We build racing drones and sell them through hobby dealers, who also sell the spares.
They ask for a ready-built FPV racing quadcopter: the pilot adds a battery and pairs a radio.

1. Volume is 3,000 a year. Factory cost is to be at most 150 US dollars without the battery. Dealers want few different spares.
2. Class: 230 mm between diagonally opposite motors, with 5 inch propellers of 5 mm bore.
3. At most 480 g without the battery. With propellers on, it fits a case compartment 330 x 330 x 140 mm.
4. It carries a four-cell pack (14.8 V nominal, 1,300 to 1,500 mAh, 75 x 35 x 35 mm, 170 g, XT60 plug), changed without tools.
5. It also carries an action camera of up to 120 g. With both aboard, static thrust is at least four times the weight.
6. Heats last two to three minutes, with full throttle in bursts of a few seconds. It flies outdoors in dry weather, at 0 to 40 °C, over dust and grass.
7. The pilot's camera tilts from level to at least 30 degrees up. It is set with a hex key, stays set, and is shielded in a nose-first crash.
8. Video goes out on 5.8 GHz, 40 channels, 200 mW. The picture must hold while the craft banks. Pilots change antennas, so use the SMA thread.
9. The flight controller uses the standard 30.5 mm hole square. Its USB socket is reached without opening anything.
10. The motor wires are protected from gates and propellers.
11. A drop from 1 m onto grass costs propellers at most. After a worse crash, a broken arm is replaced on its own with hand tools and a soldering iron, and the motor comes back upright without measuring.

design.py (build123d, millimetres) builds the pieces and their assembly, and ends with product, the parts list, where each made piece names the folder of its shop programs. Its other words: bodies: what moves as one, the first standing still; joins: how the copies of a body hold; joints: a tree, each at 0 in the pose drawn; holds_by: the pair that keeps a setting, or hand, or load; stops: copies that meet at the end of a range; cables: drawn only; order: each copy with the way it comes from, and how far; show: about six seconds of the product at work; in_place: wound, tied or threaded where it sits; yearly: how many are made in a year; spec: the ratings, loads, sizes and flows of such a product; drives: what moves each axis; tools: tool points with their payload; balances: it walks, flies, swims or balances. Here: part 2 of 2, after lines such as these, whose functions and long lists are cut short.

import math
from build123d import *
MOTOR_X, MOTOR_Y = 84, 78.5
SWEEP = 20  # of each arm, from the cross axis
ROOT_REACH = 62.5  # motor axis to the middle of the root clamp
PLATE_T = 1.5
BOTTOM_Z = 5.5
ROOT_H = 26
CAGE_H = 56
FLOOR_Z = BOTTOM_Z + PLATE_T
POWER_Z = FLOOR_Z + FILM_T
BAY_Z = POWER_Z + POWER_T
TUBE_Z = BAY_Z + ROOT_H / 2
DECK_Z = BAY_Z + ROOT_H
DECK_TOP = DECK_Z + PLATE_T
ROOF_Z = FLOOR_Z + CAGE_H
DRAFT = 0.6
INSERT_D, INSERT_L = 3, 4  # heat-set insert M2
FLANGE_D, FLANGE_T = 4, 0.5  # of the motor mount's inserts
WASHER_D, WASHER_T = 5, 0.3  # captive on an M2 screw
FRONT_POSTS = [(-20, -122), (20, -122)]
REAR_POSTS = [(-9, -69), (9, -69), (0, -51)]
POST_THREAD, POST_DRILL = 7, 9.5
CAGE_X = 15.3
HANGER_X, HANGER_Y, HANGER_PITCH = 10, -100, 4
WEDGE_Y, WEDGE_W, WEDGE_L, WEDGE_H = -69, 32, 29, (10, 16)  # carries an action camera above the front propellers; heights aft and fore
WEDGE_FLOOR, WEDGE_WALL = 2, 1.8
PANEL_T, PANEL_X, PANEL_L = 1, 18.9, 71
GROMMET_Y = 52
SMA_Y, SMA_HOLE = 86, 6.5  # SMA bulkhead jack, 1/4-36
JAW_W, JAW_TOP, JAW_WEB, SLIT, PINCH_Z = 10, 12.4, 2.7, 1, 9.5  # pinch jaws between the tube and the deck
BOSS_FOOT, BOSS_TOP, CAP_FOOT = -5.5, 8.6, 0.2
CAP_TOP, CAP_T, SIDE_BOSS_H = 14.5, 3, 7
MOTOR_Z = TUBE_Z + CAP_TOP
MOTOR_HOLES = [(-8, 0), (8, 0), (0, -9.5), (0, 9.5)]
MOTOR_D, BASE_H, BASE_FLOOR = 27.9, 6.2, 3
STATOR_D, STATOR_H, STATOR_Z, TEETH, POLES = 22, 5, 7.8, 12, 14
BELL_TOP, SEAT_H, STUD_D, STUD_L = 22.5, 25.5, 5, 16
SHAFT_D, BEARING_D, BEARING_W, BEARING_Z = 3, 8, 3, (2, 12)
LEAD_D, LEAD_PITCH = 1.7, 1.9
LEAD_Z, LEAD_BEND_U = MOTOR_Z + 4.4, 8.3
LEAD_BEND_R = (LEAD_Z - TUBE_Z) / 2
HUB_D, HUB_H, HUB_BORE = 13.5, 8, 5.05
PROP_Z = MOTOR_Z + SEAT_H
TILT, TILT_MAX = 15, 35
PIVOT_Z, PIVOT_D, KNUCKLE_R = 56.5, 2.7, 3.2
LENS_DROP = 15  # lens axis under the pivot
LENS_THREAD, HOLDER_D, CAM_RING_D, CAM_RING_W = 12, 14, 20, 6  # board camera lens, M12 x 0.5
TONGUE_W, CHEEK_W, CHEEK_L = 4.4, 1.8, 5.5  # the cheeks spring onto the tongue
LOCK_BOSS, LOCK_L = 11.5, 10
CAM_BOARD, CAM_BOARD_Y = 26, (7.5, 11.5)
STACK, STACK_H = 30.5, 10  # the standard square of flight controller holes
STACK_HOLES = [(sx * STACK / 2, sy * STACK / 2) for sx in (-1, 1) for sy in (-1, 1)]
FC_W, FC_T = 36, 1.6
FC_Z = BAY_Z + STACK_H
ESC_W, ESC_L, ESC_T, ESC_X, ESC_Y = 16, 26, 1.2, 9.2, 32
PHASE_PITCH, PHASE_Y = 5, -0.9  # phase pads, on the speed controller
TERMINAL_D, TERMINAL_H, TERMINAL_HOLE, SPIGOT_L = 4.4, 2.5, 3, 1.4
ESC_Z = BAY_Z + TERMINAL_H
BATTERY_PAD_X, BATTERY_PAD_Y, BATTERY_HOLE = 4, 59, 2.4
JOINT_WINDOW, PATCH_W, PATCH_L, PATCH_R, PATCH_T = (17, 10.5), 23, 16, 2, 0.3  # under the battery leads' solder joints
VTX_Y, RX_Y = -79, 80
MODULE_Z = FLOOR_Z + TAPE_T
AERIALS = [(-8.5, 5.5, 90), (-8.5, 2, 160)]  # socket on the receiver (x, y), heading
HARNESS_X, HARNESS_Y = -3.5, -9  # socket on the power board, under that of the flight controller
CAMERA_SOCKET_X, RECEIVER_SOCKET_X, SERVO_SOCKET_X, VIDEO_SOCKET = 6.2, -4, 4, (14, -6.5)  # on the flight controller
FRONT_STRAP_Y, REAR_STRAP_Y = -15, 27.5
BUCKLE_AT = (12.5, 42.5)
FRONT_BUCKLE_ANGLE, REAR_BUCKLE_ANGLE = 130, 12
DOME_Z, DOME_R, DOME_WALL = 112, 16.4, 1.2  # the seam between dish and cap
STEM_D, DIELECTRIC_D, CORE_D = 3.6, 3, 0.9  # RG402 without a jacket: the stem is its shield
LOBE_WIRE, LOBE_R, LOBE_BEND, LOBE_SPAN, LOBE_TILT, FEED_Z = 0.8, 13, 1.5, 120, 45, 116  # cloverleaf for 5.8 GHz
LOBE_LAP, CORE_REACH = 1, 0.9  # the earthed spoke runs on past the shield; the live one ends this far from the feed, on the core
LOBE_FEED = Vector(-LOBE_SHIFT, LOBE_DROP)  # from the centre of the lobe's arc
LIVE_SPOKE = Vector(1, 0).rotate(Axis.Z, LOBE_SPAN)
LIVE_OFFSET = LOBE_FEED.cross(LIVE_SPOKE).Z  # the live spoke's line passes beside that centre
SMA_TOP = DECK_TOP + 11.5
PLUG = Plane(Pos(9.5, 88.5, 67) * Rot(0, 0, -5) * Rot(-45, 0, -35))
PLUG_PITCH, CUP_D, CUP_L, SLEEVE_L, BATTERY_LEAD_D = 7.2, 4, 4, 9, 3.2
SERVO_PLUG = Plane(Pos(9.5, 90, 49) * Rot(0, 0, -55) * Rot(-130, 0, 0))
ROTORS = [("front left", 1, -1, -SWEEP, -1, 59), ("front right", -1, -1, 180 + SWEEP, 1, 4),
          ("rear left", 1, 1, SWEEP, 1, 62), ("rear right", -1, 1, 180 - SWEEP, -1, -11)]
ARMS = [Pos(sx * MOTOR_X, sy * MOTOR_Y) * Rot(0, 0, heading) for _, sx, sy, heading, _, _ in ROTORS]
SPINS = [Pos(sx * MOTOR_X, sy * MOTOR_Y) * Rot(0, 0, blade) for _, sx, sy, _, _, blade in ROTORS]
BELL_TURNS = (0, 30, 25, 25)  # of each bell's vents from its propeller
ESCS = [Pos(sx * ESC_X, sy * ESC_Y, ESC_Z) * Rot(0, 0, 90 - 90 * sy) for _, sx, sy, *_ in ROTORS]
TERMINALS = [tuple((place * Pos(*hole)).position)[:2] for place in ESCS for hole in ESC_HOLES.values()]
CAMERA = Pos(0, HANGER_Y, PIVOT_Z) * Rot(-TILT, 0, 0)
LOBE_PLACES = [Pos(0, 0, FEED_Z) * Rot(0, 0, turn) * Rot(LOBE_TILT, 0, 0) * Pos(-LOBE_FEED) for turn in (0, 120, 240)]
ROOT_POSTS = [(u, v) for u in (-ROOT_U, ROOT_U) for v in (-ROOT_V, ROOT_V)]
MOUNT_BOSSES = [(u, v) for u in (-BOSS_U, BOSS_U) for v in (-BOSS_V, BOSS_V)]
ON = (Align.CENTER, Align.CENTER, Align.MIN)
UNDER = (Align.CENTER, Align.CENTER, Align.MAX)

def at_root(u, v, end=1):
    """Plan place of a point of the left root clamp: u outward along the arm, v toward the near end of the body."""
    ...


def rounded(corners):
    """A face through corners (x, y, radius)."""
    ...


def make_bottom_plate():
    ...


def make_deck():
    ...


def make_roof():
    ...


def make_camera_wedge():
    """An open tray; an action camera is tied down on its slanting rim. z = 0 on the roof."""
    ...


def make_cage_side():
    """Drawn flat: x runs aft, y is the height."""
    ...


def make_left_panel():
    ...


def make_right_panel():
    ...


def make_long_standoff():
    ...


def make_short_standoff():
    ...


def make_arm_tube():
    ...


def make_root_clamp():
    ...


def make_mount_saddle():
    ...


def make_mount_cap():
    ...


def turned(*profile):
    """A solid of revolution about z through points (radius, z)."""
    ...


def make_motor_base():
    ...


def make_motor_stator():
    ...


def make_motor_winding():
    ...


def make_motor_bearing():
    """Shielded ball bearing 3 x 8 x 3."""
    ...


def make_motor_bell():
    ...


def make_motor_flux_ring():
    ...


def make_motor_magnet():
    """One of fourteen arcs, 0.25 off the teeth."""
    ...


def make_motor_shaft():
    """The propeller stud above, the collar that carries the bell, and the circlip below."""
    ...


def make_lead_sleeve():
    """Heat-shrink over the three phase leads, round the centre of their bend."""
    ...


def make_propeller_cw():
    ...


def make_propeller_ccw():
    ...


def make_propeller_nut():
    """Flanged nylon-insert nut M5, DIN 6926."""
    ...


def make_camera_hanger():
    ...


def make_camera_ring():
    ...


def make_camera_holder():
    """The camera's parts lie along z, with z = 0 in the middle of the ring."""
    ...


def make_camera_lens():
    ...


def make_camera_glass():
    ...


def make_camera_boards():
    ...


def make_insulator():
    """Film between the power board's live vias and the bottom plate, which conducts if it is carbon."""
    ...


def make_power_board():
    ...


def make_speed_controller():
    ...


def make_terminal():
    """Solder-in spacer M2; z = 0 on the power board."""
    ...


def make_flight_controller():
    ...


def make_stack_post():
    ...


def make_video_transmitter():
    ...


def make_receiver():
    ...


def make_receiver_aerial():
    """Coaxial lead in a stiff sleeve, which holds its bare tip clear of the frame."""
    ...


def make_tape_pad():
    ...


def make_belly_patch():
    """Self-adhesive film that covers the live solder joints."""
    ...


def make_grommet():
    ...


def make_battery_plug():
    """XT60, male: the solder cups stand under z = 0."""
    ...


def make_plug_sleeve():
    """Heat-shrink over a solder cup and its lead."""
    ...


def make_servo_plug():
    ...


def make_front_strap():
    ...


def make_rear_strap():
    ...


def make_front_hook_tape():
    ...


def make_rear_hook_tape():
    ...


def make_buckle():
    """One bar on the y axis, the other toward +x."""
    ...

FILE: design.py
# ---------------------------------------------------------------- Antenna
def make_sma_jack():
    """Right-angle bulkhead jack; z = 0 on the deck's underside."""
    with BuildPart() as jack:
        Cylinder(3.175, SMA_TOP - DECK_Z, align=ON)
        with BuildSketch():
            RegularPolygon(4, 6, major_radius=False)
        extrude(amount=-2)
        Box(6, 6, 9, align=UNDER)
        with Locations(Location((0, 0, -6), (90, 0, 0))):  # crimp sleeve
            Cylinder(1.6, 8, align=ON)
    return jack.part


def make_sma_nut():
    return hex_nut(6.35, 8, 1.8)


def make_antenna_plug():
    """SMA plug; z = 0 on the end of the jack."""
    with BuildPart() as plug:
        with BuildSketch(Plane.XY.offset(-4)):
            RegularPolygon(3.95, 6, major_radius=False)
        extrude(amount=7.5)
        add(turned((0, -4), (3.9, -4), (4.6, -3.5), (4.6, 3), (3.9, 3.5), (0, 3.5)), mode=Mode.INTERSECT)
        Cylinder(3.175, 4, align=UNDER, mode=Mode.SUBTRACT)
        with Locations((0, 0, 3.5)):
            Cylinder(2.6, 2, align=ON)
    return plug.part


def make_antenna_sleeve():
    with BuildPart() as sleeve:
        add(turned((STEM_D / 2, 5.5), (3.1, 5.5), (3.2, 7), (3.2, 21), (2.4, 24), (2.4, 35), (STEM_D / 2, 35)))
    return sleeve.part


def make_antenna_stem():
    """Semi-rigid coaxial cable; 1 mm of its dielectric stands between the shield's end and the bare core."""
    feed = FEED_Z - SMA_TOP
    with BuildPart() as stem:
        add(turned((0, 5.5), (STEM_D / 2, 5.5), (STEM_D / 2, feed - 1.5), (DIELECTRIC_D / 2, feed - 1.5), (DIELECTRIC_D / 2, feed - 0.5),
                   (CORE_D / 2, feed - 0.5), (CORE_D / 2, feed + 1.5), (0, feed + 1.5)))
    return stem.part


def make_antenna_lobe():
    """Drawn flat: an arc on two spokes, a wavelength round from the feed. One spoke laps on the shield, the other ends on the core."""
    start, reach = LOBE_FEED.X - LOBE_LAP, LOBE_R - LOBE_BEND
    inset, far_inset = [math.sqrt(reach ** 2 - (LOBE_BEND + offset) ** 2) for offset in (0, LIVE_OFFSET)]
    turn = Vector(inset, LOBE_BEND) * (LOBE_R / reach)
    far_turn = Vector(far_inset, -LOBE_BEND - LIVE_OFFSET).rotate(Axis.Z, LOBE_SPAN) * (LOBE_R / reach)
    far_end = Vector(far_inset, -LIVE_OFFSET).rotate(Axis.Z, LOBE_SPAN)
    with BuildPart() as wire:
        with BuildLine() as path:
            Line((start, 0), (inset, 0))
            TangentArc((inset, 0), turn, tangent=(1, 0))
            RadiusArc(turn, far_turn, -LOBE_R)
            TangentArc(far_end, far_turn, tangent=LIVE_SPOKE)
            Line(far_end, LOBE_FEED + LIVE_SPOKE * CORE_REACH)
        with BuildSketch(Plane.YZ.offset(start)):
            Circle(LOBE_WIRE / 2)
        sweep(path=path.wire())
    return wire.part


def make_antenna_dish():
    """z = 0 at the seam; the lip enters the cap."""
    inner = DOME_R - DOME_WALL
    with BuildPart() as dish:
        with BuildSketch(Plane.XZ):
            add(rounded([(STEM_D / 2 + 0.1, -14, 0), (3.2, -14, 0.6), (3.7, -6.5, 1), (DOME_R - 0.2, -3.6, 2.4), (DOME_R, 0, 0), (inner - 0.1, 0, 0),
                         (inner - 0.15, 1.5, 0), (inner - 1.1, 1.5, 0), (inner - 1.2, -2.6, 1), (3, -5.3, 0), (STEM_D / 2 + 0.1, -5.3, 0)]))
        revolve(axis=Axis.Z)
    return dish.part


def make_antenna_cap():
    inner = DOME_R - DOME_WALL
    with BuildPart() as cap:
        with BuildSketch(Plane.XZ):
            add(rounded([(inner, 0, 0), (DOME_R, 0, 0), (DOME_R - 0.2, 5, 7), (8.7, 13.6, 3), (0, 14.2, 0), (0, 14.2 - DOME_WALL, 0),
                         (8.1, 13.6 - DOME_WALL, 1.8), (inner - 0.2, 4.5, 5.8)]))
        revolve(axis=Axis.Z)
    return cap.part


# ---------------------------------------------------------------- Fasteners
def screw(d, length, head_d, head_h, key, domed):
    with BuildPart() as bolt:
        with BuildSketch(Plane.XZ):
            with BuildLine():
                rim, crown = (head_d / 2, 0.15 * head_h if domed else head_h - 0.2), (0.38 * d if domed else head_d / 2 - 0.2, head_h)
                Polyline(crown, (0, head_h), (0, -length), (0.38 * d, -length), (d / 2, 0.12 * d - length), (d / 2, 0), (head_d / 2, 0), rim)
                if domed:
                    RadiusArc(rim, crown, -0.6 * head_d)
                else:
                    Line(rim, crown)
            make_face()
        revolve(axis=Axis.Z)
        with BuildSketch(Plane.XY.offset(head_h)):
            RegularPolygon(key / 2, 6, major_radius=False)
        extrude(amount=-0.55 * head_h, mode=Mode.SUBTRACT)
    return bolt.part


def cap_screw(d, length):
    return screw(d, length, *{2: (3.8, 2, 1.5), 2.5: (4.5, 2.5, 2), 3: (5.5, 3, 2.5)}[d], domed=False)


def button_screw(d, length):
    return screw(d, length, *{2: (3.5, 1.3, 1.3), 3: (5.7, 1.65, 2)}[d], domed=True)


def washer_screw(length):
    """Socket screw M2; z = 0 under its captive washer."""
    with BuildPart() as bolt:
        with Locations((0, 0, WASHER_T)):
            add(cap_screw(2, length))
        Cylinder(WASHER_D / 2, WASHER_T, align=ON)
    return bolt.part


def hex_nut(d, flats, height, collar=0):
    with BuildPart() as nut:
        with BuildSketch():
            RegularPolygon(flats / 2, 6, major_radius=False)
        extrude(amount=height)
        add(turned((0, 0), (flats / 2, 0), (0.6 * flats, 0.3), (0.6 * flats, height - 0.3), (flats / 2, height), (0, height)), mode=Mode.INTERSECT)
        if collar:
            with Locations((0, 0, height)):
                Cone(0.47 * flats, 0.4 * flats, collar, align=ON)
        Hole(d / 2)
    return nut.part


def make_pinch_nut():
    """Flanged nylon-insert nut M2."""
    with BuildPart() as nut:
        with Locations((0, 0, 0.5)):
            add(hex_nut(2, 4, 1.6, 0.8))
        Cylinder(WASHER_D / 2, 0.6, align=ON)
        Hole(1)
    return nut.part


def insert(length, flanged=False):
    with BuildPart() as bush:
        Cylinder(INSERT_D / 2, length, align=UNDER)
        if flanged:
            Cylinder(FLANGE_D / 2, FLANGE_T, align=UNDER)
        Hole(1)
    return bush.part


if __name__ == "__main__":
    down, upright = Rot(180, 0, 0), Plane.YZ.location
    tubes = [arm * Pos(0, 0, TUBE_Z) for arm in ARMS]
    roots = [place * Pos(-ROOT_REACH, 0) for place in tubes]
    stators = [arm * Pos(0, 0, MOTOR_Z) for arm in ARMS]
    bells = [spin * Pos(0, 0, MOTOR_Z) * Rot(0, 0, turn) for spin, turn in zip(SPINS, BELL_TURNS)]
    props = [(spin * Pos(0, 0, PROP_Z), rotor[4]) for spin, rotor in zip(SPINS, ROTORS)]
    optic = CAMERA * Pos(0, 0, -LENS_DROP) * Rot(90, 0, 0)
    mast = Pos(0, SMA_Y)
    pinch = JAW_W / 2 + (JAW_TOP - PINCH_Z) * math.tan(math.radians(DRAFT))
    cage_side, long_standoff, short_standoff = make_cage_side(), make_long_standoff(), make_short_standoff()
    arm_tube, root_clamp, mount_saddle, mount_cap = make_arm_tube(), make_root_clamp(), make_mount_saddle(), make_mount_cap()
    motor_base, motor_stator, motor_winding, motor_bearing = make_motor_base(), make_motor_stator(), make_motor_winding(), make_motor_bearing()
    motor_bell, motor_flux_ring, motor_magnet, motor_shaft = make_motor_bell(), make_motor_flux_ring(), make_motor_magnet(), make_motor_shaft()
    lead_sleeve, propeller_cw, propeller_ccw, propeller_nut = make_lead_sleeve(), make_propeller_cw(), make_propeller_ccw(), make_propeller_nut()
    speed_controller, stack_post, tape_pad, buckle, antenna_lobe = make_speed_controller(), make_stack_post(), make_tape_pad(), make_buckle(), make_antenna_lobe()
    root_screw, clamp_screw, side_screw = cap_screw(2, 8), washer_screw(14), cap_screw(3, 10)
    deck_screw, frame_screw, stack_screw, board_screw = button_screw(2, 5), button_screw(3, 6), button_screw(3, 8), button_screw(3, 5)
    hanger_screw, long_insert, short_insert, pinch_nut = button_screw(2, 4), insert(INSERT_L), insert(3), make_pinch_nut()
    mount_insert, terminal, terminal_screw, receiver_aerial, plug_sleeve = insert(INSERT_L, flanged=True), make_terminal(), washer_screw(5), make_receiver_aerial(), make_plug_sleeve()
    assembly = Compound(children=[
        Pos(0, 0, BOTTOM_Z) * make_bottom_plate(),  # Bottom plate-1
        Pos(0, BATTERY_PAD_Y, BOTTOM_Z - PATCH_T) * make_belly_patch(),  # Belly patch-1
        Pos(0, 0, FLOOR_Z) * make_insulator(),  # Insulator-1
        Pos(0, 0, POWER_Z) * make_power_board(),  # Power board-1
        Pos(0, 0, DECK_Z) * make_deck(),  # Deck-1
        Pos(0, 0, ROOF_Z) * make_roof(),  # Roof-1
        *[Pos(side * CAGE_X - PLATE_T / 2, 0) * upright * cage_side for side in (1, -1)],  # Cage side
        Pos(PANEL_X - PANEL_T / 2, 0) * upright * make_left_panel(),  # Left panel-1
        Pos(-PANEL_X - PANEL_T / 2, 0) * upright * make_right_panel(),  # Right panel-1
        *[Pos(x, y, FLOOR_Z) * long_standoff for x, y in FRONT_POSTS],  # Long standoff
        *[Pos(x, y, DECK_TOP) * short_standoff for x, y in REAR_POSTS],  # Short standoff
        *[Pos(x, y, BOTTOM_Z) * down * frame_screw for x, y in FRONT_POSTS],  # Frame screw
        *[Pos(x, y, DECK_Z) * down * frame_screw for x, y in REAR_POSTS],  # Frame screw
        *[Pos(x, y, ROOF_Z + PLATE_T) * frame_screw for x, y in FRONT_POSTS + REAR_POSTS[2:]],  # Frame screw
        Pos(0, 0, ROOF_Z + PLATE_T) * make_camera_wedge(),  # Camera wedge-1
        *[Pos(x, y, ROOF_Z + PLATE_T + WEDGE_FLOOR) * stack_screw for x, y in REAR_POSTS[:2]],  # Wedge screw
        *[place * arm_tube for place in tubes],  # Arm tube
        *[place * root_clamp for place in roots],  # Root clamp
        *[place * flip * Pos(u, v, ROOT_H / 2) * long_insert for place in roots for flip in (Pos(), down) for u, v in ROOT_POSTS],  # Root insert
        *[place * Pos(u, v, BOTTOM_Z - TUBE_Z) * down * root_screw for place in roots for u, v in ROOT_POSTS],  # Root screw
        *[place * Pos(u, v, DECK_TOP - TUBE_Z) * deck_screw for place in roots for u, v in ROOT_POSTS],  # Deck screw
        *[place * Pos(0, -pinch, PINCH_Z) * Rot(90, 0, 0) * clamp_screw for place in roots],  # Pinch screw
        *[place * Pos(0, pinch, PINCH_Z) * Rot(-90, 0, 0) * pinch_nut for place in roots],  # Pinch nut
        *[place * mount_saddle for place in tubes],  # Mount saddle
        *[place * mount_cap for place in tubes],  # Mount cap
        *[place * Pos(u, v, BOSS_TOP) * mount_insert for place in tubes for u, v in MOUNT_BOSSES],  # Mount insert
        *[place * Pos(u, v, BOSS_FOOT) * down * clamp_screw for place in tubes for u, v in MOUNT_BOSSES],  # Mount screw
        *[place * Pos(u, v, -CAP_T) * down * frame_screw for place in stators for u, v in MOTOR_HOLES[:2]],  # Motor screw
        *[place * Pos(u, v, -SIDE_BOSS_H) * down * side_screw for place in stators for u, v in MOTOR_HOLES[2:]],  # Long motor screw
        *[place * motor_base for place in stators],  # Motor base
        *[place * motor_stator for place in stators],  # Motor stator
        *[place * motor_winding for place in stators],  # Motor winding
        *[place * Pos(0, 0, z) * motor_bearing for place in stators for z in BEARING_Z],  # Motor bearing
        *[place * motor_bell for place in bells],  # Motor bell
        *[place * motor_flux_ring for place in bells],  # Motor flux ring
        *[place * Rot(0, 0, 360 * k / POLES) * motor_magnet for place in bells for k in range(POLES)],  # Motor magnet
        *[place * motor_shaft for place in bells],  # Motor shaft
        *[arm * Pos(LEAD_BEND_U, 0, LEAD_Z - LEAD_BEND_R) * lead_sleeve for arm in ARMS],  # Lead sleeve
        *[place * propeller_cw for place, hand in props if hand < 0],  # Propeller CW
        *[place * propeller_ccw for place, hand in props if hand > 0],  # Propeller CCW
        *[place * Pos(0, 0, HUB_H) * propeller_nut for place, _ in props],  # Propeller nut
        Pos(0, HANGER_Y, PIVOT_Z) * make_camera_hanger(),  # Camera hanger-1
        *[Pos(side * HANGER_X, HANGER_Y, ROOF_Z) * short_insert for side in (1, -1)],  # Hanger insert
        *[Pos(side * HANGER_X, HANGER_Y, ROOF_Z + PLATE_T) * hanger_screw for side in (1, -1)],  # Hanger screw
        CAMERA * make_camera_ring(),  # Camera ring-1
        CAMERA * Pos(TONGUE_W / 2 + CHEEK_W, 0) * Rot(0, 90, 0) * cap_screw(2.5, 12),  # Pivot screw-1
        CAMERA * Pos(-TONGUE_W / 2 - CHEEK_W, 0) * Rot(0, -90, 0) * Rot(0, 0, 30) * hex_nut(2.5, 5, 2, 0.75),  # Pivot nut-1
        CAMERA * Pos(0, 0, -LENS_DROP - HOLDER_D / 2 - LOCK_L) * down * button_screw(2, LOCK_L),  # Lock screw-1
        optic * make_camera_holder(),  # Camera holder-1
        optic * make_camera_lens(),  # Camera lens-1
        optic * make_camera_glass(),  # Camera glass-1
        optic * make_camera_boards(),  # Camera boards-1
        *[Pos(x, y, BAY_Z) * terminal for x, y in TERMINALS],  # Terminal
        *[place * speed_controller for place in ESCS],  # Speed controller
        *[Pos(x, y, ESC_Z + ESC_T) * terminal_screw for x, y in TERMINALS],  # Terminal screw
        *[Pos(x, y, BAY_Z) * stack_post for x, y in STACK_HOLES],  # Stack post
        *[Pos(x, y, BOTTOM_Z) * down * stack_screw for x, y in STACK_HOLES],  # Stack screw
        Pos(0, 0, FC_Z) * make_flight_controller(),  # Flight controller-1
        *[Pos(x, y, FC_Z + FC_T) * board_screw for x, y in STACK_HOLES],  # Board screw
        *[Pos(0, y, FLOOR_Z) * Rot(0, 0, turn) * tape_pad for y, turn in ((VTX_Y, 0), (RX_Y, 90))],  # Tape pad
        Pos(0, VTX_Y, MODULE_Z) * make_video_transmitter(),  # Video transmitter-1
        Pos(0, RX_Y, MODULE_Z) * make_receiver(),  # Receiver-1
        *[Pos(x, RX_Y + y, MODULE_Z + 2.2) * Rot(0, 0, heading) * Rot(0, 90, 0) * receiver_aerial for x, y, heading in AERIALS],  # Receiver aerial
        Pos(0, GROMMET_Y, DECK_TOP) * make_grommet(),  # Grommet-1
        PLUG.location * make_battery_plug(),  # Battery plug-1
        PLUG.location * Pos(-PLUG_PITCH / 2, 0) * plug_sleeve,  # Red sleeve-1
        PLUG.location * Pos(PLUG_PITCH / 2, 0) * plug_sleeve,  # Black sleeve-1
        SERVO_PLUG.location * make_servo_plug(),  # Servo plug-1
        Pos(0, FRONT_STRAP_Y) * make_front_strap(),  # Front strap-1
        Pos(0, REAR_STRAP_Y) * make_rear_strap(),  # Rear strap-1
        Pos(0, FRONT_STRAP_Y) * make_front_hook_tape(),  # Front hook tape-1
        Pos(0, REAR_STRAP_Y) * make_rear_hook_tape(),  # Rear hook tape-1
        *[Pos(BUCKLE_AT[0], y, BUCKLE_AT[1]) * Rot(0, -angle, 0) * buckle for y, angle in ((FRONT_STRAP_Y, FRONT_BUCKLE_ANGLE), (REAR_STRAP_Y, REAR_BUCKLE_ANGLE))],  # Buckle
        mast * Pos(0, 0, DECK_Z) * make_sma_jack(),  # SMA jack-1
        mast * Pos(0, 0, DECK_TOP) * make_sma_nut(),  # SMA nut-1
        mast * Pos(0, 0, SMA_TOP) * make_antenna_plug(),  # Antenna plug-1
        mast * Pos(0, 0, SMA_TOP) * make_antenna_sleeve(),  # Antenna sleeve-1
        mast * Pos(0, 0, SMA_TOP) * make_antenna_stem(),  # Antenna stem-1
        *[mast * place * antenna_lobe for place in LOBE_PLACES],  # Antenna lobe
        mast * Pos(0, 0, DOME_Z) * make_antenna_dish(),  # Antenna dish-1
        mast * Pos(0, 0, DOME_Z) * make_antenna_cap(),  # Antenna cap-1
    ])


# ---------------------------------------------------------------- Product
def made(name, material, finish, **more):
    return {name: {"folder": name.lower().replace(" ", "_"), "material": material, "finish": finish, **more}}


def bought(name, what, material, finish, grams, **more):
    return {name: {"bought": what, "material": material, "finish": finish, "grams": grams, **more}}


def thread(male, d, pitch, z0, z1, x=0, y=0):
    return {"male": male, "d": d, "pitch": pitch, "from": [x, y, z0], "to": [x, y, z1]}


def copies(name, first, count=1):
    return [f"{name}-{first + k}" for k in range(count)]


def of_arm(name, arm, count=1):
    """The copies of a piece that belong to one of the four arms."""
    return copies(name, arm * count + 1, count)


def post_threads(length):
    return [thread(False, 3, 0.5, 0, POST_THREAD), thread(False, 3, 0.5, length, length - POST_THREAD)]


CARBON, NYLON = ("phenolic laminate", "#303032 plastic"), ("PA6-GF30", "#2a2a2c plastic")
MOTOR = "brushless outrunner motor 2205, 2300 KV, shaft 5, 16.8 V 27 A"
CAMERA_UNIT = "board camera module 700 TVL, 5 V 0.5 W"
LENS = "lens M12, 2.8 mm, with lock ring"
COAX = "semi-rigid coaxial lead RG402, unjacketed, lacquered red, with SMA plug"
PIGTAIL = "XT60 battery plug, male, 60 A, with sleeved 14 AWG leads"
RECEIVER = "radio receiver module 2.4 GHz with two sleeved coaxial aerials, S.Bus, 5 V 0.1 A"
BLACK_STEEL = "blackened steel"
PIECES = {
    **made("Bottom plate", *CARBON), **made("Deck", *CARBON), **made("Roof", *CARBON), **made("Cage side", *CARBON),
    **made("Left panel", *CARBON), **made("Right panel", *CARBON), **made("Arm tube", *CARBON),
    **made("Long standoff", "aluminium 6061-T6", "#d8203c anodised", threads=post_threads(CAGE_H)),
    **made("Short standoff", "aluminium 6061-T6", "#d8203c anodised", threads=post_threads(ROOF_Z - DECK_TOP)),
    **made("Root clamp", *NYLON), **made("Mount saddle", *NYLON), **made("Mount cap", *NYLON), **made("Camera hanger", *NYLON), **made("Camera ring", *NYLON), **made("Camera wedge", *NYLON),
    **made("Propeller CW", "PA6-GF30", "#f5323f plastic"), **made("Propeller CCW", "PA6-GF30", "#f5323f plastic"),
    **made("Power board", "FR4", "black plastic"), **made("Speed controller", "FR4", "black plastic"), **made("Flight controller", "FR4", "black plastic"),
    **made("Front strap", "fabric", "black fabric", flexible=True), **made("Rear strap", "fabric", "black fabric", flexible=True),
    **made("Front hook tape", "fabric", "black fabric", flexible=True), **made("Rear hook tape", "fabric", "black fabric", flexible=True),
    **made("Tape pad", "foam", "dark grey foam"), **made("Belly patch", "PET", "black plastic"), **made("Insulator", "PET", "black plastic"),
    **made("Antenna dish", "ABS", "black plastic"), **made("Antenna cap", "ABS", "black plastic"), **made("Antenna lobe", "brass C260", "brass"),
    **bought("Motor base", MOTOR, "aluminium 7075", "black anodised", 5.5, threads=[thread(False, 3, 0.5, 0, BASE_FLOOR, x, y) for x, y in MOTOR_HOLES]),
    **bought("Motor stator", MOTOR, "silicon steel", "steel", 5.5), **bought("Motor winding", MOTOR, "copper", "copper", 4.8),
    **bought("Motor bearing", MOTOR, "steel", "steel", 0.6),
    **bought("Motor bell", MOTOR, "aluminium 7075", "black anodised", 4),
    **bought("Motor flux ring", MOTOR, "steel", "#e0284a paint", 4.7), **bought("Motor magnet", MOTOR, "neodymium", "nickel", 0.29),
    **bought("Motor shaft", MOTOR, "steel", "steel", 3, threads=[thread(True, STUD_D, 0.8, SEAT_H + 6, SEAT_H + STUD_L)]),
    **bought("Lead sleeve", "heat-shrink sleeve 6 mm", "polyolefin", "black plastic", 0.3, flexible=True),
    **bought("Propeller nut", "flanged nylon-insert lock nut M5, DIN 6926", "aluminium", "black anodised", 0.7, threads=[thread(False, 5, 0.8, 0, 7.1)]),
    **bought("Camera lens", LENS, "aluminium", "black anodised", 4, threads=[thread(True, LENS_THREAD, 0.5, -3, 3.3)]), **bought("Camera glass", LENS, "glass", "#35553a plastic", 0.5),
    **bought("Camera holder", CAMERA_UNIT, "ABS", "black plastic", 1, threads=[thread(False, LENS_THREAD, 0.5, -4, 3.3)]),
    **bought("Camera boards", CAMERA_UNIT, "FR4", "#1f8a55 plastic", 6),
    **bought("Video transmitter", "video transmitter module 5.8 GHz, 40 channels, 200 mW, 5 V 0.35 A", "FR4", "steel", 5),
    **bought("Receiver", RECEIVER, "FR4", "#1f4a8a plastic", 2.5), **bought("Receiver aerial", RECEIVER, "polyolefin", "black plastic", 0.25),
    **bought("Terminal", "solder-in threaded spacer M2 x 2.5, tinned brass", "brass", "tin", 0.29, threads=[thread(False, 2, 0.4, TERMINAL_H, -SPIGOT_L)]),
    **bought("Stack post", "aluminium round spacer M3 x 10, threaded, outside 6", "aluminium", "plain aluminium", 0.61, threads=[thread(False, 3, 0.5, 0, STACK_H)]),
    **bought("Grommet", "rubber grommet for an 18 mm hole, 18 x 12, 1.5 mm panel", "rubber", "black rubber", 1.47),
    **bought("Battery plug", PIGTAIL, "nylon and brass", "#f5bf45 plastic", 3.5),
    **bought("Red sleeve", PIGTAIL, "polyolefin", "red plastic", 0.05), **bought("Black sleeve", PIGTAIL, "polyolefin", "black plastic", 0.05),
    **bought("Servo plug", "3-pole plug, 1.5 mm pitch", "nylon", "grey plastic", 0.2),
    **bought("Buckle", "rectangular webbing ring 20 x 5, acetal", "acetal", "black plastic", 0.6),
    **bought("SMA jack", "SMA right-angle bulkhead jack", "brass", "gold", 4, threads=[thread(True, 6.35, 0.706, 1, SMA_TOP - DECK_Z)]),
    **bought("SMA nut", "SMA panel nut 1/4-36", "brass", "gold", 0.4, threads=[thread(False, 6.35, 0.706, 0, 1.8)]),
    **bought("Antenna plug", COAX, "brass", "gold", 2.2, threads=[thread(False, 6.35, 0.706, -4, 0)]),
    **bought("Antenna sleeve", COAX, "polyolefin", "black plastic", 0.5), **bought("Antenna stem", COAX, "copper", "#f01828 plastic", 2.6),
    "Frame screw": {"bought": "ISO7380 M3x6", "finish": BLACK_STEEL}, "Motor screw": {"bought": "ISO7380 M3x6", "finish": BLACK_STEEL},
    "Long motor screw": {"bought": "ISO4762 M3x10", "finish": BLACK_STEEL}, "Stack screw": {"bought": "ISO7380 M3x8", "finish": BLACK_STEEL},
    "Board screw": {"bought": "ISO7380 M3x5", "finish": BLACK_STEEL}, "Root screw": {"bought": "ISO4762 M2x8", "finish": BLACK_STEEL},
    "Pivot screw": {"bought": "ISO4762 M2.5x12", "finish": BLACK_STEEL}, "Wedge screw": {"bought": "ISO7380 M3x8", "finish": BLACK_STEEL},
    "Pivot nut": {"bought": "ISO10511 M2.5"}, "Root insert": {"bought": "INSERT M2x4"}, "Hanger insert": {"bought": "INSERT M2x3"},
    **bought("Pinch screw", "socket screw with captive washer M2x14", "steel", BLACK_STEEL, 0.5, threads=[thread(True, 2, 0.4, 0, WASHER_T - 14)]),
    **bought("Mount screw", "socket screw with captive washer M2x14", "steel", BLACK_STEEL, 0.5, threads=[thread(True, 2, 0.4, 0, WASHER_T - 14)]),
    **bought("Terminal screw", "socket screw with captive washer M2x5", "steel", "zinc steel", 0.3, threads=[thread(True, 2, 0.4, 0, WASHER_T - 5)]),
    **bought("Pinch nut", "flanged nylon-insert lock nut M2", "steel", BLACK_STEEL, 0.22, threads=[thread(False, 2, 0.4, 0, 2.9)]),
    **bought("Mount insert", "flanged heat-set insert M2x4", "brass", BLACK_STEEL, 0.15, threads=[thread(False, 2, 0.4, 0, -INSERT_L)]),
    **bought("Deck screw", "button head socket screw M2x5", "steel", BLACK_STEEL, 0.16, threads=[thread(True, 2, 0.4, 0, -5)]),
    **bought("Hanger screw", "button head socket screw M2x4", "stainless steel", "stainless steel", 0.14, threads=[thread(True, 2, 0.4, 0, -4)]),
    **bought("Lock screw", "button head socket screw M2x10", "stainless steel", "stainless steel", 0.22, threads=[thread(True, 2, 0.4, 0, -LOCK_L)]),
}
UP, DOWN = [0, 0, 1], [0, 0, -1]


def put(names, way=None, travel=30):
    return {"put": names, "from": way, "travel": travel} if way else {"put": names}


def rotor_parts(arm):
    return of_arm("Motor bell", arm) + of_arm("Motor flux ring", arm) + of_arm("Motor shaft", arm) + of_arm("Motor magnet", arm, POLES)


def stator_parts(arm):
    return of_arm("Motor base", arm) + of_arm("Motor stator", arm) + of_arm("Motor winding", arm) + of_arm("Motor bearing", arm, 2)


def arm_steps(arm):
    """The motor goes on its cap, the saddle closes on the tube, and the root clamp is pinched on."""
    heading = math.radians(ROTORS[arm][3])
    out, across = Vector(math.cos(heading), math.sin(heading), 0), Vector(-math.sin(heading), math.cos(heading), 0)
    inserts = of_arm("Root insert", arm, 8)
    return [put(of_arm("Mount cap", arm)), put(of_arm("Mount insert", arm, 4), UP), put(stator_parts(arm) + rotor_parts(arm), UP),
            put(of_arm("Motor screw", arm, 2) + of_arm("Long motor screw", arm, 2), DOWN), put(of_arm("Arm tube", arm), DOWN),
            {"put": of_arm("Lead sleeve", arm), "in_place": "threaded"}, put(of_arm("Mount saddle", arm), DOWN), put(of_arm("Mount screw", arm, 4), DOWN),
            {"group": f"root {arm + 1}", "steps": [put(of_arm("Root clamp", arm)), put(inserts[:4], UP), put(inserts[4:], DOWN)]},
            put([f"@root {arm + 1}"], list(-out), 40), put(of_arm("Pinch screw", arm), list(-across)), put(of_arm("Pinch nut", arm), list(across))]


def cable(d, finish, *points):
    """Points are (place, direction) on the frame, or (body, place, direction)."""
    return {"d": d, "finish": finish, "through": [[p[0] if len(p) == 3 else "frame", list(p[-2]), list(p[-1])] for p in points]}

def phase_lead(side, end, lane):
    """From a pad of the speed controller through the tube, and up round its end into the motor."""
    out = (math.cos(math.radians(SWEEP)), math.sin(math.radians(SWEEP)), 0)
    bend, v = ROOT_REACH + LEAD_BEND_U, lane * LEAD_PITCH
    points = [((ESC_X - lane * PHASE_PITCH, ESC_Y + PHASE_Y, ESC_Z + ESC_T + 0.7), (0, 0.7, 0.7)), ((6.8 - lane * 2.2, 43, TUBE_Z - 0.5), (0, 1, 0.2)),
              ((*at_root(-12.5, v), TUBE_Z), out), ((*at_root(bend, v), TUBE_Z), out),
              ((*at_root(bend + LEAD_BEND_R, v), TUBE_Z + LEAD_BEND_R), UP), ((*at_root(bend, v), LEAD_Z), (-out[0], -out[1], 0))]
    return cable(LEAD_D, ("red plastic", "black plastic", "blue plastic")[lane], *[[(side * x, end * y, z) for x, y, z in point] for point in points])


def battery_lead(side, finish):
    return cable(BATTERY_LEAD_D, finish, ((side * BATTERY_PAD_X, BATTERY_PAD_Y, BAY_Z), (0, -0.2, 1)), ((side * 1.8, GROMMET_Y, DECK_Z - 1), (0, 0.1, 1)),
                 ((3.5 + side * 1.8, 65, 46.5), (0.4, 0.85, 0.35)),
                 *[(PLUG.from_local_coords((side * PLUG_PITCH / 2, 0, -z)), PLUG.z_dir) for z in (SLEEVE_L, CUP_L)])


def servo_wire(lane, finish):
    return cable(0.9, finish, ((SERVO_SOCKET_X + lane, FC_W / 2, SOCKET_Z), (0, 1, 0)), ((3.5 + lane, 40, 26), (0, 1, 0.3)),
                 ((4.4, GROMMET_Y - 1.5 - lane, DECK_TOP), (0.1, 0.2, 1)), ((8.5 + lane, 62, 42), (0.25, 1, 0.1)), ((7.5 + lane, 81, 50), (-0.15, 1, 0.4)),
                 (SERVO_PLUG.from_local_coords((1.5 * lane, 0, 0)), SERVO_PLUG.z_dir))


SOCKET_Z = FC_Z + FC_T + 1.5
CAMERA_BACK = Plane(CAMERA)
PROPELLERS = ["Propeller CW-1", "Propeller CCW-1", "Propeller CCW-2", "Propeller CW-2"]
CAMERA_PARTS, LENS_PARTS = ["Camera holder-1", "Camera boards-1"], ["Camera lens-1", "Camera glass-1"]
LOBES = copies("Antenna lobe", 1, 3)
FRAME_SCREWS = copies("Frame screw", 1, 8)
product = {
    "name": "FPV racing quadcopter, 230 mm",
    "yearly": 3000,
    "pieces": PIECES,
    "bodies": {"frame": ["Bottom plate-1"],
               **{f"{rotor[0]} rotor": rotor_parts(k) + [PROPELLERS[k]] + of_arm("Propeller nut", k) for k, rotor in enumerate(ROTORS)},
               "camera": ["Camera ring-1", "Lock screw-1", "Pivot screw-1", "Pivot nut-1", *CAMERA_PARTS, *LENS_PARTS]},
    # The inserts are knurled and melted in with a hot tip
    # Each strap has its loop face outward, and is threaded through two slots of the deck. A box stitch closes its lap under the deck, and another holds its hook tape
    # Cap and dish are welded ultrasonically; the tape pads and the belly patch are self-adhesive.
    "joins": [*[[f"{part}-{k + 1}", f"Arm tube-{k + 1}", "clamp"] for k in range(4) for part in ("Root clamp", "Mount saddle", "Mount cap")],
              *[[bush, f"Root clamp-{k + 1}", "press"] for k in range(4) for bush in of_arm("Root insert", k, 8)],
              *[[bush, f"Mount cap-{k + 1}", "press"] for k in range(4) for bush in of_arm("Mount insert", k, 4)],
              *[[bush, "Camera hanger-1", "press"] for bush in copies("Hanger insert", 1, 2)],
              *[[terminal, "Power board-1", "solder"] for terminal in copies("Terminal", 1, 12)],
              ["Tape pad-1", "Bottom plate-1", "glue"], ["Tape pad-2", "Bottom plate-1", "glue"], ["Belly patch-1", "Bottom plate-1", "glue"],
              ["Video transmitter-1", "Tape pad-1", "glue"], ["Receiver-1", "Tape pad-2", "glue"],
              ["Grommet-1", "Deck-1", "snap"],
              ["Front strap-1", "Deck-1", "tie"], ["Rear strap-1", "Deck-1", "tie"], ["Front strap-1", "Buckle-1", "sew"], ["Rear strap-1", "Buckle-2", "sew"],
              ["Front hook tape-1", "Front strap-1", "sew"], ["Rear hook tape-1", "Rear strap-1", "sew"],
              ["Antenna dish-1", "Antenna stem-1", "glue"], ["Antenna cap-1", "Antenna dish-1", "weld"], *[[wire, "Antenna stem-1", "solder"] for wire in LOBES]],
    "joints": [*[{"name": name, "type": "hinge", "on": "frame", "moves": f"{name} rotor", "at": [side * MOTOR_X, end * MOTOR_Y, MOTOR_Z], "axis": [0, 0, hand]}
                 for name, side, end, _, hand, _ in ROTORS],
               {"name": "camera tilt", "type": "hinge", "on": "frame", "moves": "camera", "at": [0, HANGER_Y, PIVOT_Z], "axis": [-1, 0, 0],
                "range": [-TILT, TILT_MAX - TILT], "holds_by": ["Camera ring-1", "Camera hanger-1"]}],
    "stops": [{"joint": "camera tilt", "at": at, "between": ["Camera ring-1", "Camera hanger-1"]} for at in (-TILT, TILT_MAX - TILT)],
    # Direct drive. 2300 rpm/V gives 4.15 mN m/A: 0.07 N m at 18 A and 0.1 N m at 25 A, less the idle current.
    # Hovering with pack and action camera takes 0.02 N m at 9,700 rpm; 0.1 N m lifts 8 N a rotor at 21,000 rpm; the speed is that of fast flight.
    "drives": [{"joint": rotor[0], "by": [f"Motor base-{k + 1}", f"Motor bell-{k + 1}"], "rated": 0.07, "peak": 0.1, "speed": 156000} for k, rotor in enumerate(ROTORS)],
    # The front propellers pass 21 from the roof's centre line, up to 5.5 above it: a camera tied flat on the roof would be 38 wide at most, so the wedge carries it above them.
    "tools": [{"on": "Deck-1", "at": [0, 0, DECK_TOP], "payload_kg": 0.17}, {"on": "Camera wedge-1", "at": [0, WEDGE_Y, ROOF_Z + PLATE_T + sum(WEDGE_H) / 2], "payload_kg": 0.12}],
    "balances": True,
    # Rails:
    #   VBAT 14.8 V (16.8 V full), 10 A hovering, 108 A for seconds: four-cell pack, XT60 plug, 14 AWG leads soldered through the power board, its planes.
    #     The red lead goes to the plug's square side. 980 uF of polymer capacitors take the ripple, and a suppressor diode keeps the rail under the transistors' 30 V.
    #     The pack is the pilot's and is not included. As on all racers this rail has no fuse; the buzzer warns of a low pack, and the plug isolates.
    #   12 V: a regulator on each speed controller, for its three gate drivers.
    #   5 V, 0.7 A: step-down converter behind a resettable fuse on the power board; the harness (1 A) takes it to the flight controller, which passes it to camera, transmitter and receiver.
    #     Two diodes feed the flight controller's regulator from this rail or from USB, so that USB feeds nothing else.
    #   3.3 V: a regulator on the flight controller and one on each speed controller.
    # Each motor: its own speed controller (30 A, 40 A peak), three 20 AWG leads through the arm. Full throttle draws 27 A at 14.8 V. A full pack would drive 32 A, but the controller is set to hold the motor to 27 A.
    #   Supply, return and throttle reach the controller through its three screw terminals; the throttle comes by the harness and the power board.
    # Gyroscope and accelerometer sit on the flight controller. There are no brakes or encoders; the receiver's disarm and failsafe stop the motors.
    "cables": [*[phase_lead(side, end, lane) for _, side, end, *_ in ROTORS for lane in (-1, 0, 1)],
               battery_lead(-1, "red plastic"), battery_lead(1, "black plastic"),
               servo_wire(-1, "white plastic"), servo_wire(0, "red plastic"), servo_wire(1, "black plastic"),
               cable(1, "white plastic", ((HARNESS_X, HARNESS_Y - 2.6, BAY_Z + 1.5), (0, -1, 0)),  # flat harness, eight wires
                     ((HARNESS_X, -FC_W / 2, ESC_Z + 2.5), (0, -0.7, 0.7)), ((HARNESS_X, -FC_W / 2 - 3.3, SOCKET_Z - 3.3), UP), ((HARNESS_X, -FC_W / 2, SOCKET_Z), (0, 1, 0))),
               cable(1.8, "yellow plastic", ((CAMERA_SOCKET_X, -FC_W / 2, SOCKET_Z), (0, -1, 0)),  # the camera's lead has slack for the whole tilt
                     ((-5, -32, 26), (-1, -0.8, 0.5)), ((-5, -56, 22), (1, -0.6, -0.8)), ((11, -67, 23), (0.3, -1, 0.8)),
                     ("camera", CAMERA_BACK.from_local_coords((0, CAM_BOARD_Y[1] + 5, -LENS_DROP - 8)), -CAMERA_BACK.y_dir)),
               cable(1.8, "yellow plastic", ((*VIDEO_SOCKET, FC_Z + FC_T + 4.2), UP), ((12.3, -11.8, 30.2), (-0.3, -1, 0)), ((6, -46, 30), (0, -1, 0)),
                     ((4, -62, 26), (-0.1, -1, -0.8)), ((3, VTX_Y + 8.5, MODULE_Z + 4), DOWN)),
               cable(1.8, "orange plastic", ((RECEIVER_SOCKET_X, FC_W / 2, SOCKET_Z), (0, 1, 0)), ((-6, 44, 26), (-0.1, 1, -0.1)),
                     ((-7.5, 63, 23), (0.1, 1, -0.3)), ((RECEIVER_SOCKET_X, RX_Y - 5.5, MODULE_Z + 4), DOWN)),
               cable(1.4, "#b07a50 plastic", ((-6, VTX_Y + 8.5, MODULE_Z + 3), UP), ((-6, -54, 28.5), (0, 1, 0.1)), ((-9.5, 0, 29), (0, 1, 0)),
                     ((-9.5, 58, 29), (0.1, 1, 0)), ((0, SMA_Y - 8, DECK_Z - 6), (0, 1, 0)))],
    # Screws without a lock nut are set with threadlocker. Pinch and terminal screws take 0.15 N m, the motor mounts' screws 0.1 N m.
    # The battery plug on its leads passes the deck's hole; the grommet is stretched over it and then seated, so the deck comes off without unsoldering.
    # A nest holds the side panels and the cage sides upright while the deck and the roof go on. A jig lowers the three lobes on the stem together, and holds them for soldering.
    # Each buckle and hook tape is sewn to its strap before the strap is threaded through the deck
    "order": [put(["Bottom plate-1"]), put(["Belly patch-1"], DOWN), put(["Insulator-1"], UP),
              {"group": "power", "steps": [put(["Power board-1"]), put(copies("Terminal", 1, 12), UP)]}, put(["@power"], UP),
              put(copies("Stack post", 1, 4), UP), put(copies("Stack screw", 1, 4), DOWN), put(copies("Speed controller", 1, 4), UP), put(copies("Terminal screw", 1, 12), UP),
              *[step for k in range(4) for step in ({"group": f"arm {k + 1}", "steps": arm_steps(k)}, put([f"@arm {k + 1}"], UP, 80), put(of_arm("Root screw", k, 4), DOWN))],
              put(["Flight controller-1"], UP), put(copies("Board screw", 1, 4), UP), put(copies("Tape pad", 1, 2), UP), put(["Video transmitter-1"], UP),
              put(["Receiver-1", *copies("Receiver aerial", 1, 2)], UP), put(["Left panel-1", "Right panel-1"], UP),
              {"group": "deck", "steps": [put(["Deck-1"]), put(["SMA jack-1"], DOWN), put(["SMA nut-1"], UP),
                                          put(copies("Short standoff", 1, 3), UP), put(FRAME_SCREWS[2:5], DOWN),
                                          put(copies("Buckle", 1, 2), UP), {"put": ["Front strap-1", "Rear strap-1"], "in_place": "threaded"},
                                          {"put": ["Front hook tape-1", "Rear hook tape-1"], "in_place": "threaded"}]},
              put(["@deck"], UP, 60), put(copies("Deck screw", 1, 16), UP), put(["Grommet-1"], UP),
              put(copies("Long standoff", 1, 2), UP), put(FRAME_SCREWS[:2], DOWN), put(copies("Cage side", 1, 2), UP),
              {"group": "camera", "steps": [put(["Camera hanger-1"]), put(copies("Hanger insert", 1, 2), UP), put(["Camera ring-1"], DOWN),
                                            put(["Pivot screw-1"], [1, 0, 0]), put(["Pivot nut-1"], [-1, 0, 0]), put(CAMERA_PARTS, list(CAMERA_BACK.y_dir)),
                                            put(LENS_PARTS, list(-CAMERA_BACK.y_dir)), put(["Lock screw-1"], list(-CAMERA_BACK.z_dir)),
                                            put(["Roof-1"], UP), put(copies("Hanger screw", 1, 2), UP)]},
              put(["@camera"], UP, 60), put(FRAME_SCREWS[5:], UP), put(["Camera wedge-1"], UP), put(copies("Wedge screw", 1, 2), UP),
              {"group": "antenna", "steps": [put(["Antenna plug-1", "Antenna sleeve-1", "Antenna stem-1"]), put(["Antenna dish-1"], UP), put(LOBES, UP), put(["Antenna cap-1"], UP)]},
              put(["@antenna"], UP), put(["Battery plug-1", "Red sleeve-1", "Black sleeve-1"], [0, 1, 0]), put(["Servo plug-1"], [0, 1, 0]),
              put(PROPELLERS, UP), put(copies("Propeller nut", 1, 4), UP)],
    "show": [{"move": {"camera tilt": TILT_MAX - TILT}, "seconds": 0.8}, {"light": True, "seconds": 0.3},
             {"move": {rotor[0]: 360 for rotor in ROTORS}, "seconds": 1},
             {"move": {rotor[0]: 1440 for rotor in ROTORS}, "seconds": 1.4, "steady": True},
             {"move": {"front left": 2160, "front right": 2160, "rear left": 2520, "rear right": 2520}, "seconds": 1.2, "steady": True},
             {"move": {"front left": 3240, "front right": 2880, "rear left": 3240, "rear right": 3600, "camera tilt": 0}, "seconds": 1.3, "steady": True}],
    "spec": {"grams": 433,
             "volts": 14.8, "mates": [["Flight controller-1", "holes 30.5"]],
             "loads": [{"on": cap, "newtons": 10, "way": UP} for cap in copies("Mount cap", 1, 4)]},  # each rotor's full thrust, and a quarter more
}
